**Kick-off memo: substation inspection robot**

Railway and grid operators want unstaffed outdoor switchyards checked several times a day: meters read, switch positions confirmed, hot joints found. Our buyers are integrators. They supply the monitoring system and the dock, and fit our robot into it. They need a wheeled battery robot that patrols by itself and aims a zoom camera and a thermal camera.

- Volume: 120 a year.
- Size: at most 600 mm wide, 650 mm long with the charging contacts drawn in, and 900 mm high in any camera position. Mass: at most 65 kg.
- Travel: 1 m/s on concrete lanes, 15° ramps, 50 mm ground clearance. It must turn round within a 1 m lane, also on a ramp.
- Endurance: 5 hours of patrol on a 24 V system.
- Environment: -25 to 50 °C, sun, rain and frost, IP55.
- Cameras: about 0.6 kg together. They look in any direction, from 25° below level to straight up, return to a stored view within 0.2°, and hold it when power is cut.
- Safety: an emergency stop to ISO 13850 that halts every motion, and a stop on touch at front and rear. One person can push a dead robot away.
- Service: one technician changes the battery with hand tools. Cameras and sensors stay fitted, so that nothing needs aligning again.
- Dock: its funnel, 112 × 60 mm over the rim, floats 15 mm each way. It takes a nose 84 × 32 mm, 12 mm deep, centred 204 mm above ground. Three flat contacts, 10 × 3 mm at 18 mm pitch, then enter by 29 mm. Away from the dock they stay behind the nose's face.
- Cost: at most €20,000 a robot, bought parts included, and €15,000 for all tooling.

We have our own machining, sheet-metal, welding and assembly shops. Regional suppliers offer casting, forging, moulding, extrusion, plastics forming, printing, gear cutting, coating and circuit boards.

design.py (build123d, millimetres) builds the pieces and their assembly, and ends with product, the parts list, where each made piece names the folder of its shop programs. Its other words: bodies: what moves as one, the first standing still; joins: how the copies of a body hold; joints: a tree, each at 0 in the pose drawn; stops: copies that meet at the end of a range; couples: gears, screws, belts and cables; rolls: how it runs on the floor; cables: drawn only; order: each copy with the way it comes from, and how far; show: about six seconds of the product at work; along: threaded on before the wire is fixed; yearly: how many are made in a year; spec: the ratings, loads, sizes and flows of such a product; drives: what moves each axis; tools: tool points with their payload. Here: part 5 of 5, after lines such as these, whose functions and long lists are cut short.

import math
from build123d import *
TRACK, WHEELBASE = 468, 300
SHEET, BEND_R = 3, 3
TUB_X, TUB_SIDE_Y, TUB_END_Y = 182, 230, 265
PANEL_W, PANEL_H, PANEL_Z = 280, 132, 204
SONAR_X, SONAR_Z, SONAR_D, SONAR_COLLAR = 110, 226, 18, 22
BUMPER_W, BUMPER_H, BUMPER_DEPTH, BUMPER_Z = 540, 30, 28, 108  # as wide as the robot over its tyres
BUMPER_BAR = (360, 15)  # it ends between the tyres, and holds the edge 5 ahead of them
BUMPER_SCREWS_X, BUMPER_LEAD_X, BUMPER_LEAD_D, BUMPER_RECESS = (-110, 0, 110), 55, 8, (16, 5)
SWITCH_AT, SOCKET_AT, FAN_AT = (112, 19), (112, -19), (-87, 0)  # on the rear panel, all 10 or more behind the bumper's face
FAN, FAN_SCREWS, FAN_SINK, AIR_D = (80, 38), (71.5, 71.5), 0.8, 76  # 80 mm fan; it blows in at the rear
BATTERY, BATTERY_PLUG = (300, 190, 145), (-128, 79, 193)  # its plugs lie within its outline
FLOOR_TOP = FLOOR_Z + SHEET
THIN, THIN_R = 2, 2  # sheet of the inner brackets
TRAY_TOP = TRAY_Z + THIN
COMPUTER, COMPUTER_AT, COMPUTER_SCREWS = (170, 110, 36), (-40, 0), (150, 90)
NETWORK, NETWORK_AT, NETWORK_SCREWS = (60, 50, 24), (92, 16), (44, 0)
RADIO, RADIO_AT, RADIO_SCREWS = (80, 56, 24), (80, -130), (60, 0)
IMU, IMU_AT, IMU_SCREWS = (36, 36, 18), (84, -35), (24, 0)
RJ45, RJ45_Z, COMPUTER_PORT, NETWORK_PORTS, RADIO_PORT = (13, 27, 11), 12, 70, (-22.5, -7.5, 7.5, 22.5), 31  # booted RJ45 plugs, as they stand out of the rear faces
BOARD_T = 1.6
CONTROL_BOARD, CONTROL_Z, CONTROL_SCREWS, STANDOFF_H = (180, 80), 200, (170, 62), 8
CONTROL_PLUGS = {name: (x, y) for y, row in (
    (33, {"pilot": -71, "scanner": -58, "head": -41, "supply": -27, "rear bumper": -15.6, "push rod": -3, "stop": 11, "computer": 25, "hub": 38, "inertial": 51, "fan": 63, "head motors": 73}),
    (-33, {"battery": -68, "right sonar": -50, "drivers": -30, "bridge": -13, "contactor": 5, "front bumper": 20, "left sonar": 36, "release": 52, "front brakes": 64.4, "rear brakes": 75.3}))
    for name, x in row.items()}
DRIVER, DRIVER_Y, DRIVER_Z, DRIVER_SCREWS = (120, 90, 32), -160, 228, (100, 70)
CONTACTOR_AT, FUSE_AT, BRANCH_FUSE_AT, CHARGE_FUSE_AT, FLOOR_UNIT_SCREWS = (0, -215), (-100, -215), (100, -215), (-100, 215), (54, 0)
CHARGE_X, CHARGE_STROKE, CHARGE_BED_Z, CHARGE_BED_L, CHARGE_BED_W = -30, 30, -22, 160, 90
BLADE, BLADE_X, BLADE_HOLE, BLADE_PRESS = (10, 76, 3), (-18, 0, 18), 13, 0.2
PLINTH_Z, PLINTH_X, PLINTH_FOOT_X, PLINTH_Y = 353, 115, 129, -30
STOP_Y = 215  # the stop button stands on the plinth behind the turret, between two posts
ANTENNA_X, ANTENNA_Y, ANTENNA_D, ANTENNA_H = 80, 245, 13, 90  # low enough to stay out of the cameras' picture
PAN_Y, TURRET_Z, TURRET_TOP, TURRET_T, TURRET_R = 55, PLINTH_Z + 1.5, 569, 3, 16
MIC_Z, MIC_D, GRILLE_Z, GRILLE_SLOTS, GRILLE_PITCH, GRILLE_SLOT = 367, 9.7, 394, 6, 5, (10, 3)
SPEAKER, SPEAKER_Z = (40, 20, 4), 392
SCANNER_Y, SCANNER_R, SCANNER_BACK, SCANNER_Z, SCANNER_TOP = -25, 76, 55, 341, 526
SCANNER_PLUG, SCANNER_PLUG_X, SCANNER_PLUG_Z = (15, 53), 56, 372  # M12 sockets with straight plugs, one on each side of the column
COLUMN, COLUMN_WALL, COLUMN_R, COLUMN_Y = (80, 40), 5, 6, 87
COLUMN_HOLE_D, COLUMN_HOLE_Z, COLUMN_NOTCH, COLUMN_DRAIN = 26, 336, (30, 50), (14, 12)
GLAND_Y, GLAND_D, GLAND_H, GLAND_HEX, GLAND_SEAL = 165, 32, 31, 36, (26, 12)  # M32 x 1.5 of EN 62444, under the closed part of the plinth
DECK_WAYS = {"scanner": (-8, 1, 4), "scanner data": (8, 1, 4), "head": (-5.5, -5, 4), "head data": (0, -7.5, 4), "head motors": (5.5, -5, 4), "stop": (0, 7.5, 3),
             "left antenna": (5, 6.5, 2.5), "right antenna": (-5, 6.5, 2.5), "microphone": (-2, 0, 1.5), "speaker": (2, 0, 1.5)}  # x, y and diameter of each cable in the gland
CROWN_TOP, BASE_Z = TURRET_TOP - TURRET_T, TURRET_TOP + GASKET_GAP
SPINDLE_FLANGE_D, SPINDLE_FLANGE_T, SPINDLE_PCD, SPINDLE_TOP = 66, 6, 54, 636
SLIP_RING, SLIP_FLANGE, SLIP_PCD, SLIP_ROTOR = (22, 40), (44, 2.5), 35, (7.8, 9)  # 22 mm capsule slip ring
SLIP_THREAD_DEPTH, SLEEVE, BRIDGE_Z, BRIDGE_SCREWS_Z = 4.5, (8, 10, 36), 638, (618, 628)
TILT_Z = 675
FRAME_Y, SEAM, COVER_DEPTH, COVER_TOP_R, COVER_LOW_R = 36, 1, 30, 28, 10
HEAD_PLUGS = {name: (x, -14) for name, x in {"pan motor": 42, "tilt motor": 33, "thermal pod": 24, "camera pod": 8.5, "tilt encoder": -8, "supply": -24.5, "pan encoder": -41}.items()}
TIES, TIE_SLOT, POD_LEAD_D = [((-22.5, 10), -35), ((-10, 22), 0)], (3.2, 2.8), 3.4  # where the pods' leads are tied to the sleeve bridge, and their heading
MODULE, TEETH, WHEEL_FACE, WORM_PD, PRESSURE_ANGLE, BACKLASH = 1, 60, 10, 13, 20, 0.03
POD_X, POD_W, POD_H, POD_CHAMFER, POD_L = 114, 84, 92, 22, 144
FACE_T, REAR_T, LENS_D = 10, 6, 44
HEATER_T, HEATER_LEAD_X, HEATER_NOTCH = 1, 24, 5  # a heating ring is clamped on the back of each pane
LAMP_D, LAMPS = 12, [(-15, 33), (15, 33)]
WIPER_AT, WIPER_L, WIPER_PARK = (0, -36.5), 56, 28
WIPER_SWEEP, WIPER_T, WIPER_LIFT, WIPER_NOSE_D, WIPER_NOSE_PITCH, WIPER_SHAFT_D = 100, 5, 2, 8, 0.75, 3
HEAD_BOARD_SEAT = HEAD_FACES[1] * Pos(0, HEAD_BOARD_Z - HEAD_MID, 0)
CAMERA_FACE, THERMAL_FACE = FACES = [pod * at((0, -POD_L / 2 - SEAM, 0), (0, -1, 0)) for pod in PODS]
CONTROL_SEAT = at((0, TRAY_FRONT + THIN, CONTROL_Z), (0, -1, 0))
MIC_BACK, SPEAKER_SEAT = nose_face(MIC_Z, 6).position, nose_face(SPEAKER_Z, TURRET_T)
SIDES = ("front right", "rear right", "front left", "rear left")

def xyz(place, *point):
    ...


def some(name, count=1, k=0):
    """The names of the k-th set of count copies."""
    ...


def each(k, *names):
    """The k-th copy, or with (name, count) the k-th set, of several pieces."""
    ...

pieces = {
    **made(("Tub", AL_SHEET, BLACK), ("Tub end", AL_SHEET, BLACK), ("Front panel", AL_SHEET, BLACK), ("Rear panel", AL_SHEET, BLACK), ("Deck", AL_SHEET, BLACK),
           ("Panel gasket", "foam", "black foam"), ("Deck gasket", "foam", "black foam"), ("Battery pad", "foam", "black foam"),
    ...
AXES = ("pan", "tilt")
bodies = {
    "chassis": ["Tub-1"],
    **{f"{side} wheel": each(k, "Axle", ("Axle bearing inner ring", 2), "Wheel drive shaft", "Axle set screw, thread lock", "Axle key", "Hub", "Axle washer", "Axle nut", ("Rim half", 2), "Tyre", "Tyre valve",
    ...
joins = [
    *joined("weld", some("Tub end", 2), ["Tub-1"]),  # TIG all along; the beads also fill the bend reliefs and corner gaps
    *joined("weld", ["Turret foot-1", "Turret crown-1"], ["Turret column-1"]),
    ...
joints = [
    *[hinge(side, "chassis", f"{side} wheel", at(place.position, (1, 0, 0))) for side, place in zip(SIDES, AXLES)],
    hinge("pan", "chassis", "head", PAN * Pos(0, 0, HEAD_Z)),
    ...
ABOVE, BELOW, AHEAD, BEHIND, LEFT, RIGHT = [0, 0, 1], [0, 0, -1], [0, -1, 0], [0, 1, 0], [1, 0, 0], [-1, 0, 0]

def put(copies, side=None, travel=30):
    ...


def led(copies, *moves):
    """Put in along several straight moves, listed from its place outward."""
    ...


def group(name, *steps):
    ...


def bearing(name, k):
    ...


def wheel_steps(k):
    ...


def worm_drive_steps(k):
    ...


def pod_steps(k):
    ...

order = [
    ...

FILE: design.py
    group("battery", put("Hatch-1"), put(some("Drain", 2), BELOW), put("Hatch gasket-1", ABOVE), put(some("Hatch spacer", 10), ABOVE), put("Battery-1", ABOVE)),
    put("@battery", BELOW, 160),  # on a stand, as in service; there the catches stay on the tub, and are only turned
    put(some("Catch spacer", 4), BELOW), put(some("Hatch catch", 4), BELOW), put(some("Catch screw, nylon patch", 4), BELOW), put(some("Hatch screw, thread lock", 10), BELOW),
    *[step for k in range(4) for step in wheel_steps(k)],
    group("deck", put("Deck-1"), put(some("Post nut", 6), BELOW, 10), put(some("Shell rest", 4), ABOVE),
          put("Gland gasket-1", ABOVE), put(["Cable gland-1", "Gland insert-1"], ABOVE), put("Gland nut-1", BELOW)),
    put("Deck gasket-1", ABOVE), put(some("Deck spacer", 14), ABOVE), put("@deck", ABOVE), put(some("Deck screw", 10), ABOVE, 50),
    group("turret frame", put("Turret foot-1"), put("Turret column-1", ABOVE), put("Turret crown-1", ABOVE)),
    put("@turret frame", ABOVE), put(some("Foot screw", 4), ABOVE, 50), put(some("Shell post", 6), ABOVE),
    group("scanner", put("Laser scanner-1"), put("Scanner window-1", AHEAD), put("Scanner bracket-1", BEHIND), put(some("Scanner screw", 4), BEHIND, 50)),
    put("@scanner", AHEAD, 180), *[put(some(name, 2, k), side) for k, side in enumerate((RIGHT, LEFT)) for name in ("Bracket washer", "Bracket screw, thread lock")],
    group("shell", put("Shell-1"), put(some("Antenna", 2), ABOVE), put(some("Antenna nut", 2), BELOW),
          put("Switch gasket-1", ABOVE), put(["Stop button body-1", "Stop button head-1"], ABOVE), put("Switch nut-1", BELOW), put("Stop button contacts-1", BELOW)),
    put("@shell", ABOVE, 370), put(some("Shell washer", 6), ABOVE), put(some("Shell screw, nylon patch", 6), ABOVE),
    group("turret cover", put("Turret cover-1"), put("Microphone-1", AHEAD), led("Speaker-1", (BEHIND, 10), (BELOW, 60)), put("Scanner cap-1", AHEAD)),
    put("@turret cover", ABOVE, 230), put(some("Cover sleeve", 4), ABOVE), put(some("Turret cover screw", 4), ABOVE),
    group("pan base", put("Pan base-1"), put("Pan spindle-1", BELOW, 80), put(some("Spindle screw", 4), BELOW), put(["Slip ring-1", "Slip ring rotor-1"], BELOW, 60),
          put(some("Slip ring screw", 3), BELOW), put("Spindle key-1", LEFT)),
    put("Base gasket-1", ABOVE), put(some("Base sleeve", 4), ABOVE),
    put("@pan base", ABOVE), put(some("Base screw", 4), ABOVE),  # in service a spanner frees them from the side, and the head lifts off whole
    group("neck", put("Neck-1"), put("Pan circlip-1", ABOVE), put(bearing("Pan", 0), BELOW), put("Pan spacer ring-1", ABOVE), put(bearing("Pan", 1), ABOVE), put("Pan seal-1", BELOW)),
    group("head frame", put("Head frame-1"), put("@neck", BELOW), put(some("Neck screw", 4), BELOW)),
    put("@head frame", ABOVE, 70),
    *[led(name, (ABOVE, 32), (AHEAD, 90)) for name in ("Encoder ring-1", "Worm wheel-1")], put("Spindle nut, thread lock-1", ABOVE, 110), put("Roof cap-1", ABOVE),
    put("Sleeve bridge-1", AHEAD, 60), put(some("Bridge screw", 2), AHEAD), led("Rotor sleeve-1", (ABOVE, 40), (AHEAD, 60)),
    {"put": some("Cable tie", 2), "in_place": "wound"},
    group("tilt shaft", put("Tilt shaft-1"), put("Tilt key-1", ABOVE), put("Encoder ring-2", RIGHT, 45)),
    put("Worm wheel-2", BEHIND, 80), put("@tilt shaft", RIGHT, 150),  # one hand holds the wheel, and the other feeds the shaft through it
    put("Wheel spacer-1", LEFT, 45),
    *[step for k, (out, inward) in enumerate(((RIGHT, LEFT), (LEFT, RIGHT))) for step in (
        group(f"cartridge {k + 1}", put(some("Bearing cartridge", 1, k)), put(bearing("Tilt", k), inward), put(some("Tilt seal", 1, k), out)),
        put(f"@cartridge {k + 1}", out, 40), put(some("Cartridge screw", 4, k), out))],
    put(["Tilt key-2", "Tilt key-3"], ABOVE, 60),
    put(some("Encoder read head", 2), AHEAD), put(some("Encoder screw", 4), AHEAD),
    *[step for k in range(2) for step in worm_drive_steps(k)],
    put("Head board-1", BEHIND), put(some("Head board screw", 2), BEHIND),
    *[step for k, side in enumerate((AHEAD, BEHIND)) for step in (put(some("Head gasket", 1, k), side, 40), put(some("Head cover", 1, k), side, 40), put(some("Head cover screw", 4, k), side, 45))],
    *[step for k in range(2) for step in pod_steps(k)],
    # The mats go in last, and from outside, as in service.
    *[step for k, out in enumerate((RIGHT, LEFT)) for step in (led(each(k, "Louvre", "Filter mat", "Louvre gasket"), (out, 1), (BELOW, 180)), put(some("Louvre screw, nylon patch", 2, k), out, 100))],
    put(each(2, "Louvre", "Filter mat", "Louvre gasket"), BEHIND), put(some("Louvre screw, nylon patch", 2, 2), BEHIND),
]

# ---------------------------------------------------------------- cables
def cable(d, colour, *route, body="chassis"):
    """Runs straight from corner to corner, and round each on a little over three diameters; a name in the route passes it on to that body."""
    corners = []
    for item in route:
        body = item if isinstance(item, str) else body
        corners += [] if isinstance(item, str) else [(body, Vector(item))]
    ways = [(b[1] - a[1]).normalized() for a, b in zip(corners, corners[1:])]
    through = [(*corners[0], ways[0])]
    for (name, corner), before, after in zip(corners[1:], ways, ways[1:]):
        reach = 3.2 * d * math.tan(math.radians(before.get_angle(after)) / 2)
        through += [(name, corner - before * reach, before), (name, corner + after * reach, after)]
    through.append((*corners[-1], ways[-1]))
    return {"d": d, "finish": f"{colour} rubber", "through": [[name, [round(v, 2) for v in point], [round(v, 3) for v in heading]] for name, point, heading in through]}


def control_plug(name, rise=None, y=-209, aside=0):
    """Out of a plug of the control board as far as y, and up to the height rise."""
    px, py, pz = xyz(CONTROL_SEAT * Pos(aside, 0), *CONTROL_PLUGS[name], STANDOFF_H + BOARD_T + 7)
    return [(px, py, pz), (px, y, pz)] + [(px, y, rise)] * bool(rise)


def deck_way(name, *heights):
    """Points on the upright line on which a cable passes the gland."""
    return [(DECK_WAYS[name][0], GLAND_Y + DECK_WAYS[name][1], z) for z in heights]


def port(unit, unit_at, x, y):
    """Out of an Ethernet plug behind a unit on the tray, as far as y."""
    return [(unit_at[0] + x, end, TRAY_TOP + RJ45_Z) for end in (unit_at[1] + unit[1] / 2 + RJ45[1], y)]


def scanner_lead(name, sx):
    """From the gland down to a drip loop, and up to a plug of the scanner."""
    x, y = sx * SCANNER_PLUG_X, SCANNER_BACK + SCANNER_PLUG[1]
    return [*deck_way(name, 345), (x, y + 13, 325), (x, y + 13, SCANNER_PLUG_Z), (x, y, SCANNER_PLUG_Z)]


def head_lead(name):
    """From the gland down to a drip loop in the column, up it, and out of its notch to the slip ring."""
    x = DECK_WAYS[name][0]
    return [*deck_way(name, 342), (x, COLUMN_Y, 330), (x, COLUMN_Y, 535), (x, PAN_Y, 535), (x, PAN_Y, SLIP_FOOT)]


def head_plug(name, x, z):
    """Out of a plug of the head board, and inside the rear cover to where it passes under the board."""
    px, py, pz = xyz(HEAD_BOARD_SEAT, *HEAD_PLUGS[name], BOARD_T + 6)
    return (px, py, pz), (px, LOOM_Y, pz), (x, LOOM_Y, z)


LOOM_Y, LOOM_Z = 113, 285  # lanes in the head's rear cover and under the deck
BATTERY_Y, DRIVER_X, DRIVER_FRONT, MOTOR_PLUG_X, MOTOR_PLUG_Z = BATTERY_PLUG[1], TUB_X - SHEET - DRIVER[2], DRIVER_Y - DRIVER[0] / 2, 41, 166
FUSE_Y, FUSE_TOP, STUD_TOP, CONTACTOR_TOP = FUSE_AT[1], FLOOR_TOP + 28, FLOOR_TOP + 12, FLOOR_TOP + 56
UNIT_TOP, SLIP_FOOT = TRAY_TOP + NETWORK[2], BASE_Z - SPINDLE_FLANGE_T - SLIP_FLANGE[1]
KEY_X, KEY_Y, KEY_Z, BRAKE_X, BRAKE_Z, TIED_Z = -SWITCH_AT[0], 231, PANEL_Z + SWITCH_AT[1], MOTOR_PLUG_X + 11, 161, BRIDGE_Z + THIN + POD_LEAD_D / 2

# Supply rails
#   Battery, 25.6 V 60 Ah, 100 A from its protection board, which reports charge, current and temperature by CAN.
#   Charge rail, 28.4 V 17 A: blades (plus, pilot, minus) and socket, each through a 25 A fuse and an ideal diode of its own, to the battery. So neither makes the other live.
#   Drive rail, 24 V 70 A: 80 A fuse and contactor on 10 mm2 silicone cores, then a 40 A fuse and 6 mm2 to each servo driver (2 x 10 A rated, 2 x 25 A peak in the motors, 35 A at most from the rail).
#     The control board first charges the drivers' capacitors through 7 ohm and reads their voltage, so the contactor closes on 65 A at most. Its mirror contact is read before every start.
#     Downhill the drivers brake into the battery, which 28.4 V leaves room for; disabled, the motors stay under the rail's voltage. So there is no braking resistor.
#   Control rail, 24 V 12 A at the peak: 15 A fuse, key switch, control board, which makes 5 V 1 A and 3.3 V and feeds all that follows through a fuse for each branch.
#   Brake rail, 24 V 1.2 A: stop relay, 2 A fuse, brake relay, and a lead to each pair of brakes. It passes no driver, so a motor that generates can't keep a brake lifted.
#   Head motor rail, 24 V 4 A at the peak: stop relay, 5 A fuse, a 10 A plug, three 2 A rings and three pins for each pole, head board.
#   Head rail, 24 V 1.3 A: 2 A fuse, one ring, head board, which feeds cameras and window heaters and makes its own 5 V 1 A and 3.3 V.
#   On patrol it draws 180 W on a warm day and 205 to 235 W in frost, so the 1536 Wh last over 6 hours.
# Consumers
#   Wheel motors and encoders: one channel of a servo driver each, on one hybrid cable; the drivers take their orders by CAN.
#   Stop button: one contact feeds the contactor's coil, both enable lines and the brake relay's coil; the other feeds the stop relay's.
#     Pressed, it disables and cuts all eight drives, and either contact alone closes the brakes; computer and cameras stay on.
#   Brakes: 4 x 17.5 N m at the wheels hold on any slope that the tyres hold, and the leading pair alone can't tip the robot.
#     The key at "push" switches all else off, and takes the battery's plus to the charge socket's third pin, past controller, contactor and stop button.
#     A sprung hand switch on a lead, plugged in there, passes it to the fourth pin while it is held down, and the key's second pole takes it on to all four brakes.
#     With a flat battery the hand switch passes on any 24 V source, whose minus goes to the socket's charge minus. The robot is then pushed, or towed by its lugs.
#   Front and rear bumper: they pass the stop contact on to the drivers' forward and reverse enable inputs. A pressed edge stops that way only, so the robot can back off.
#   The edges are for the last touch: scanner and ultrasonic sensors slow the robot to 0.2 m/s near an obstacle, and it reverses no faster.
#   Ultrasonic sensors, pilot blade, bumpers: divided inputs of the control board. Inertial unit: 5 V and CAN.
#   Charger actuator, with its own driver: 24 V through the stop relay, a pulse output and an analogue input.
#   Fan: 24 V from the control board. It moves 68 m3/h through clean mats and 53 through clogged ones, which with the tub's skin carry off 25 and 20 W/K.
#     At 50 C outside and with clogged mats, 154 W in the tub and 25 W of sun give 59 C; parked and charging, 57 W give 53 C.
#   Computer (CAN, microphone, speaker), hub, bridge (two antennas) and scanner: 24 V from the control board, Ethernet from the hub. The scanner's frost protection has two cores and a 4 A fuse of its own.
#   Pan and tilt motor: a DRV8871 each, limited to 1.9 A, on the head board, which listens on RS-485. Ring encoders: 5 V and SSI from the head board.
#   Zoom camera, lamps, wiper motor with its encoder: one cable from the head board (24 V, lamp MOSFET, a third DRV8871 pulsed to 12 V). Thermal camera: a cable of its own.
# Window heaters: a core in each of these two cables, from a MOSFET that the head board switches on below 12 C, by its thermistor.
#   Both cameras: Ethernet from the slip ring to the zoom camera's two ports, and on through the tilt shaft.
#   The three leads that cross the tilt joint are torsion cables. They stand still in the shaft's window, and twist by 60 degrees each way along its axis, where their length doesn't change.
# The leads of lamps, wiper and heaters branch off at the cameras' plugs, and those of the blades are soldered on
# Ties every 100 mm, in-line plugs under the slip ring, and 200 mm of spare lead at each panel, the shell and the battery aren't drawn
cables = [
    cable(6, "red", (-118, -BATTERY_Y, 193), (-118, FUSE_Y, 193), (-118, FUSE_Y, FUSE_TOP)),  # battery to fuses
    cable(6, "black", (-130, -BATTERY_Y, 193), (-130, FUSE_Y, 193), (-130, FUSE_Y, STUD_TOP)),  # battery to the return studs
    cable(6, "red", (-84, FUSE_Y, FUSE_TOP), (-84, FUSE_Y, 155), (-10, FUSE_Y, 155), (-10, FUSE_Y, CONTACTOR_TOP)),  # fuse to contactor
    cable(6, "red", (10, FUSE_Y, CONTACTOR_TOP), (10, FUSE_Y, 155), (84, FUSE_Y, 155), (84, FUSE_Y, FUSE_TOP)),  # contactor to the branch fuses
    cable(5, "red", (102, FUSE_Y, FUSE_TOP), (102, FUSE_Y, 156), (85, -242, 156), (-160, -242, 156), (-160, -238, 205), (-160, DRIVER_FRONT, 205)),  # to the right driver
    cable(5, "red", (116, FUSE_Y + 2.5, FUSE_TOP), (116, FUSE_Y + 2.5, 205), (DRIVER_X, FUSE_Y + 2.5, 205)),  # and to the left
    cable(5, "black", (-130, FUSE_Y - 9, STUD_TOP), (-130, FUSE_Y - 9, 214), (-DRIVER_X, FUSE_Y + 3, 214)),  # their returns
    cable(5, "black", (-70, FUSE_Y - 9, STUD_TOP), (-70, FUSE_Y - 9, 143), (128, FUSE_Y - 9, 143), (128, FUSE_Y - 9, 190), (DRIVER_X, FUSE_Y + 3, 190)),
    *[cable(8, "orange", (sx * DRIVER_X, -150, 210), (sx * MOTOR_PLUG_X, -150, 210), (sx * MOTOR_PLUG_X, -150, MOTOR_PLUG_Z)) for sx in (-1, 1)],  # front wheel drives
    *[cable(8, "orange", (sx * 165, -100, 195), (sx * 165, 20, 195), (sx * 165, 90, 161), (sx * 165, 150, 161), (sx * (MOTOR_PLUG_X + 11), 150, 161)) for sx in (-1, 1)],  # rear wheel drives
    cable(4, "red", (-100, FUSE_Y, FUSE_TOP), (-100, FUSE_Y, 135), (-108, -200, 160), (-174, -170, 174), (-174, 120, 174), (-150, 200, KEY_Z - 5), (KEY_X - 5, 200, KEY_Z - 5),
          (KEY_X - 5, KEY_Y, KEY_Z - 5)),  # fuse to key switch
    cable(4, "red", *control_plug("supply", LOOM_Z, aside=-2.5), (-29.5, 110, LOOM_Z), (KEY_X + 5, 205, LOOM_Z), (KEY_X + 5, 205, KEY_Z + 5), (KEY_X + 5, KEY_Y, KEY_Z + 5)),  # key switch to control board
    cable(4, "black", *control_plug("supply", y=-231, aside=2.5), (-48, -231, 132), (-70, FUSE_Y + 8, 115), (-70, FUSE_Y + 8, STUD_TOP)),  # its return
    cable(3, "white", *control_plug("release", y=-238), (-35, -238, LOOM_Z), (-35, 105, LOOM_Z), (KEY_X - 5, 205, LOOM_Z), (KEY_X - 5, 205, KEY_Z + 5), (KEY_X - 5, KEY_Y, KEY_Z + 5)),  # key switch to the brake rail
    cable(3, "white", (KEY_X + 5, 247, 191), (KEY_X + 5, 219, 191), (KEY_X + 5, 219, KEY_Z - 5), (KEY_X + 5, KEY_Y, KEY_Z - 5)),  # the socket's third and fourth pin to the key's two poles
    cable(3, "white", *control_plug("front brakes", y=-205), (104, -205, 152), (104, -160, BRAKE_Z), (BRAKE_X, -160, BRAKE_Z)),
    cable(3, "white", *control_plug("rear brakes", y=-206), (135, -204, 174), (174, -170, 174), (174, 160, 174), (100, 160, BRAKE_Z), (BRAKE_X, 160, BRAKE_Z)),
    *[cable(3, "white", (MOTOR_PLUG_X - 11, sy * WHEELBASE / 2, BRAKE_Z), (11 - MOTOR_PLUG_X, sy * WHEELBASE / 2, BRAKE_Z)) for sy in (-1, 1)],  # and on from each left brake to the right one
    cable(3, "yellow", *control_plug("stop", LOOM_Z), (30, -60, LOOM_Z), (30, 205, LOOM_Z), (0, 205, 270), *deck_way("stop", 270, 338), (0, STOP_Y - 10, 335)),  # stop button
    cable(3, "grey", *control_plug("fan", LOOM_Z), (130, -60, LOOM_Z), (130, 170, LOOM_Z), (-FAN_AT[0], 240, 262), (-FAN_AT[0], 240, PANEL_Z + FAN[0] / 2)),

    cable(3, "violet", *control_plug("battery", y=-213), (-108, -200, 202), (-124, -170, 202), (-124, -BATTERY_Y, 202)),  # CAN to the battery
    cable(3, "white", *control_plug("pilot", LOOM_Z), (-71, 105, LOOM_Z), (-108, 165, 230), (-108, 208, 160), (-108, 208, FUSE_TOP)),  # pilot blade, by a terminal on the charge block
    cable(3, "yellow", *control_plug("front bumper", y=-231), (BUMPER_LEAD_X, -240, 130), (BUMPER_LEAD_X, -240, BUMPER_Z), (BUMPER_LEAD_X, -TUB_END_Y - BUMPER_BAR[1] - BUMPER_RECESS[1], BUMPER_Z)),
    cable(3, "yellow", *control_plug("rear bumper", LOOM_Z), (-16, 110, LOOM_Z), (-84, 240, LOOM_Z), (-84, 240, 160), (-BUMPER_LEAD_X, 240, BUMPER_Z),
          (-BUMPER_LEAD_X, TUB_END_Y + BUMPER_BAR[1] + BUMPER_RECESS[1], BUMPER_Z)),
    cable(3, "yellow", *control_plug("contactor", y=-208), (34, -200, 140), (34, -200, 112), (18.5, -207, 112)),  # contactor's coil and mirror contact
    cable(2, "red", *control_plug("contactor", y=-202, aside=5), (10, -202, CONTACTOR_TOP - 4), (10, FUSE_Y + 4, CONTACTOR_TOP - 4)),  # precharge, to its output stud
    *[cable(3, "grey", *control_plug(f"{side} sonar", y=-208), (sx * SONAR_X, -208, SONAR_Z), (sx * SONAR_X, -229, SONAR_Z)) for sx, side in ((-1, "right"), (1, "left"))],
    cable(3, "violet", *control_plug("drivers", y=-214), (-90, -214, 240), (-125, -190, 250), (-DRIVER_X, -190, 250)),  # CAN and both enable lines to the right driver
    cable(3, "violet", (-DRIVER_X, -165, 224), (DRIVER_X, -165, 224)),  # and on to the left
    cable(3, "grey", *control_plug("push rod", LOOM_Z), (-3, 100, LOOM_Z), (CHARGE_X, 128, 250), (CHARGE_X, 128, PANEL_Z + 2)),  # charger actuator
    *[cable(4, colour, "charging plug", (CHARGE_X + x, 216, PANEL_Z + 4), (CHARGE_X + x, 180 - 6 * k, 212 + 5 * k), (-80 - 7 * k, 180 - 6 * k, 205),
            "chassis", (-80 - 7 * k, 208, 125), (-80 - 7 * k, 208, FUSE_TOP)) for k, (x, colour) in enumerate(zip(BLADE_X, ("red", "white", "black")))],  # blades to the charge fuse, in a loop that the stroke slackens
    cable(7, "black", (KEY_X, 247, 182), (KEY_X, 221, 182), (-102, 221, FUSE_TOP)),  # charge socket to the same
    cable(5, "red", (-118, 215, FUSE_TOP), (-118, 215, 193), (-118, BATTERY_Y, 193)),  # charge fuse to battery
    cable(5, "black", (-130, 206, STUD_TOP), (-130, 206, 193), (-130, BATTERY_Y, 193)),  # and its return
    cable(4, "grey", *control_plug("computer", 264), (25, -COMPUTER[1] / 2, 264)),
    cable(3, "grey", *control_plug("hub", LOOM_Z), (72, 15, LOOM_Z), (72, 15, UNIT_TOP)),
    cable(3, "grey", *control_plug("inertial", 277), (IMU_AT[0], -75, 277), (*IMU_AT, 277), (*IMU_AT, TRAY_TOP + IMU[2])),
    cable(3, "grey", *control_plug("bridge", y=-214), (85, -214, 200), (85, -214, 257), (85, RADIO_AT[1] - RADIO[1] / 2, 257)),
    cable(4, "blue", *port(COMPUTER, COMPUTER_AT, COMPUTER_PORT, 100), *reversed(port(NETWORK, NETWORK_AT, NETWORK_PORTS[0], 100))),  # Ethernet, computer to hub
    cable(4, "blue", *port(NETWORK, NETWORK_AT, NETWORK_PORTS[3], 96), (142, 96, 257), (142, -20, 257), *reversed(port(RADIO, RADIO_AT, RADIO_PORT, -60))),  # hub to bridge
    cable(4, "blue", *port(NETWORK, NETWORK_AT, NETWORK_PORTS[2], 166), *deck_way("scanner data", 257), *scanner_lead("scanner data", 1)),  # hub to scanner
    cable(4, "blue", *port(NETWORK, NETWORK_AT, NETWORK_PORTS[1], 124), (0, 124, 257), *deck_way("head data", 257), *head_lead("head data")),  # hub to slip ring
    cable(4, "grey", *control_plug("scanner", 274), (-138, -72, 274), (-138, 166, 274), *deck_way("scanner", 274), *scanner_lead("scanner", -1)),
    cable(4, "grey", *control_plug("head", 279), (-131, -62, 279), (-131, 160, 268), *deck_way("head", 268), *head_lead("head")),
    cable(4, "red", *control_plug("head motors", 279), (136, -62, 279), (136, 160, 268), *deck_way("head motors", 268), *head_lead("head motors")),
    *[cable(2.5, "black", (x, -102, z), (x, -80, z), (lane, -65, z), (lane, 20, 274), (lane, 195 - sx * 3, 274), (sx * 5, 195 - sx * 3, 260), *deck_way(f"{side} antenna", 260, 337),
            (sx * ANTENNA_X, 200, 325), (sx * ANTENNA_X, ANTENNA_Y, 325), (sx * ANTENNA_X, ANTENNA_Y, PLINTH_Z - 12)) for side, sx, x, z, lane in (("left", 1, 60, 262, 51), ("right", -1, 72, 256, 57))],  # antennas
    *[cable(1.5, "black", (sx * 15, COMPUTER[1] / 2, 262), (sx * 15, 70, 262), (sx * 2, 105, 250), *deck_way(name, 250, 347), (sx * 10, 115, COLUMN_HOLE_Z), (sx * 10, 40, COLUMN_HOLE_Z),
            (sx * 2, -102.5, COLUMN_HOLE_Z), (sx * 2, -102.5, 358), *end) for name, sx, end in (
        ("microphone", -1, [(0, -107, MIC_Z), MIC_BACK]), ("speaker", 1, [xyz(SPEAKER_SEAT, 8, y, SPEAKER[2] / 2) for y in (SPEAKER[1] / 2 + 7, SPEAKER[1] / 2)]))],
    cable(3.5, "grey", *head_plug("supply", -44, 641), (-44, 80, 654), (0, PAN_Y + 1.4, 654), (0, PAN_Y + 1.4, 614), body="head"),  # slip ring to head board
    cable(2.5, "blue", (0, PAN_Y - 1.8, 614), (0, PAN_Y - 1.8, TILT_Z + 1.5), "pods", *[(x, y, TILT_Z + 1.5) for x, y in ((-87, PAN_Y - 1.8), (-87, 100), (8 - POD_X, 100), (8 - POD_X, 74))],
          body="head"),  # Ethernet, slip ring to zoom camera
    cable(2.5, "blue", *[(x, y, TILT_Z + 5.5) for x, y in ((8 - POD_X, 74), (8 - POD_X, 100), (-87, 100), (-87, PAN_Y - 3), (87, PAN_Y - 3), (87, 95), (POD_X - 8, 95), (POD_X - 8, 60))], body="pods"),
    cable(2, "red", *head_plug("pan motor", -43, 664), (-43, 92, 664), (-25, 92, 664), body="head"),
    cable(2, "red", *head_plug("tilt motor", -38, 671), (-38, 87, 671), (-38, 87, 717), (-2, 18, 717), (-2, 18, 700), body="head"),
    cable(2, "grey", *head_plug("tilt encoder", -39, 648), (-39, 70, 649), (-29, 17, 649), (-30, 17, 680), (-39, 17, 680), body="head"),
    cable(2, "grey", *head_plug("pan encoder", -44, 635), (-44, 60, 645), (-38, 7, 645), (-5, 7, 611), (-5, 15, 611), body="head"),
    cable(POD_LEAD_D, "black", *head_plug("thermal pod", -29, 669), (-29, PAN_Y + 22, TIED_Z), (8, PAN_Y + 22, TIED_Z), (8, PAN_Y, TIED_Z), (8, PAN_Y, TILT_Z),
          "pods", (87, PAN_Y, TILT_Z), (87, 95, TILT_Z), (POD_X, 95, TILT_Z), (POD_X, 60, TILT_Z), body="head"),
    cable(POD_LEAD_D, "black", *head_plug("camera pod", -34, 657), (-34, PAN_Y + 18, TIED_Z), (-8, PAN_Y, TIED_Z), (-8, PAN_Y, TILT_Z - 1.5),
          "pods", *[(x, y, TILT_Z - 1.5) for x, y in ((-87, PAN_Y), (-87, 100), (-POD_X, 100), (-POD_X, 74))], body="head"),
    *[cable(1.2, colour, *[(sx * (POD_X + x), y, TILT_Z + z) for x, y in ((14, back), (14, back + 8), (HEATER_LEAD_X, back + 8), (HEATER_LEAD_X, PAN_Y - POD_L / 2 - SEAM))], body="pods")
      for sx, back in ((-1, 74), (1, 60)) for z, colour in ((-0.8, "red"), (0.8, "black"))],  # window heaters
    *[cable(1.5, colour, *[(x + side - POD_X, *p) for p in ((74, 690), (84, 690), (84, TILT_Z + z), (PAN_Y - POD_L / 2 - SEAM, TILT_Z + z))], body="pods")
      for x, z in LAMPS for side, colour in ((-1, "red"), (1, "black"))],
    *[cable(2, colour, *[(side - POD_X, *p) for p in ((74, 658), (86, 658), (86, TILT_Z + WIPER_AT[1]), (16, TILT_Z + WIPER_AT[1]))], body="pods")
      for side, colour in ((-2.5, "red"), (0, "black"), (2.5, "grey"))],  # wiper motor and its encoder
]

product = {
    "name": "Substation inspection robot",
    "yearly": 120,
    "pieces": pieces,
    "bodies": bodies,
    "joins": joins,
    "joints": joints,
    "stops": [{"joint": "charge", "at": 0, "between": ["Blade carrier-1", "Charger actuator-1"]}, {"joint": "charge", "at": CHARGE_STROKE, "between": ["Blade carrier-1", "Charger bracket-1"]},
              {"joint": "wiper", "at": 0, "between": ["Wiper hub-1", "Park pin-1"]}],
    "couples": [couple for k, (axis, hand) in enumerate(zip(AXES, (-1, 1))) for couple in (
        {"follows": f"{axis} worm", "drive": axis, "ratio": hand * TEETH, "between": each(k, "Worm", "Worm wheel")},
        {"follows": f"{axis} rotor", "drive": f"{axis} worm", "between": each(k, "Motor pulley", "Worm pulley"), "belt": f"Belt-{k + 1}"})],
    # Head: 0.064 N m, and 0.115 at the drivers' limit of 1.9 A, through 2:1 and 60:1 at an efficiency of 0.47. Wheels: 20 N m at the reducer, held to 15 in the closed tub, and 40 at 25 A.
    "drives": [
        *[{"joint": side, "by": each(k, "Wheel drive", "Wheel drive shaft"), "rated": 15, "peak": 40, "speed": 504, "brake": True} for k, side in enumerate(SIDES)],
        *[{"joint": axis, "by": each(k, "Head motor", "Head motor shaft"), "rated": 3.6, "peak": 6.5, "speed": speed} for k, (axis, speed) in enumerate(zip(AXES, (60, 30)))],
        {"joint": "wiper", "by": ["Wiper motor-1", "Wiper motor shaft-1"], "rated": 0.1, "peak": 0.15, "speed": 180},
        {"joint": "charge", "by": ["Charger actuator-1", "Charger actuator rod-1"], "rated": 40, "peak": 80, "speed": 10},
    ],
    "tools": [{"on": "Camera window-1", "at": xyz(CAMERA_FACE, 0, 0, FACE_T), "payload_kg": 0}],  # the cameras, which are drawn, are all that the head carries
    "rolls": {"along": AHEAD, "wheels": [[side, f"Tyre-{k + 1}"] for k, side in enumerate(SIDES)]},
    "cables": cables,
    "order": order,
    "show": [
        {"move": {"roll": 700}, "seconds": 1.4},
        {"move": {"wiper": WIPER_SWEEP}, "seconds": 0.4},
        {"move": {"wiper": 0, "pan": 70, "tilt": 25}, "seconds": 1.2},
        {"move": {"pan": -110, "tilt": 70}, "seconds": 2},
        {"move": {"pan": 0, "tilt": -15}, "seconds": 1.4},
        {"move": {"roll": 300, "tilt": 0, "charge": CHARGE_STROKE}, "seconds": 1.2},
    ],
    "spec": {"grams": 62000, "size": [540, 616, 730], "volts": 24, "watts": 220, "ip": 55, "run_hours": 5, "use": "vehicle, outdoor", "celsius": [-25, 50],
             "hot": {"Battery-1": 45, "Window heater-1": 60, "Window heater-2": 60}},
}
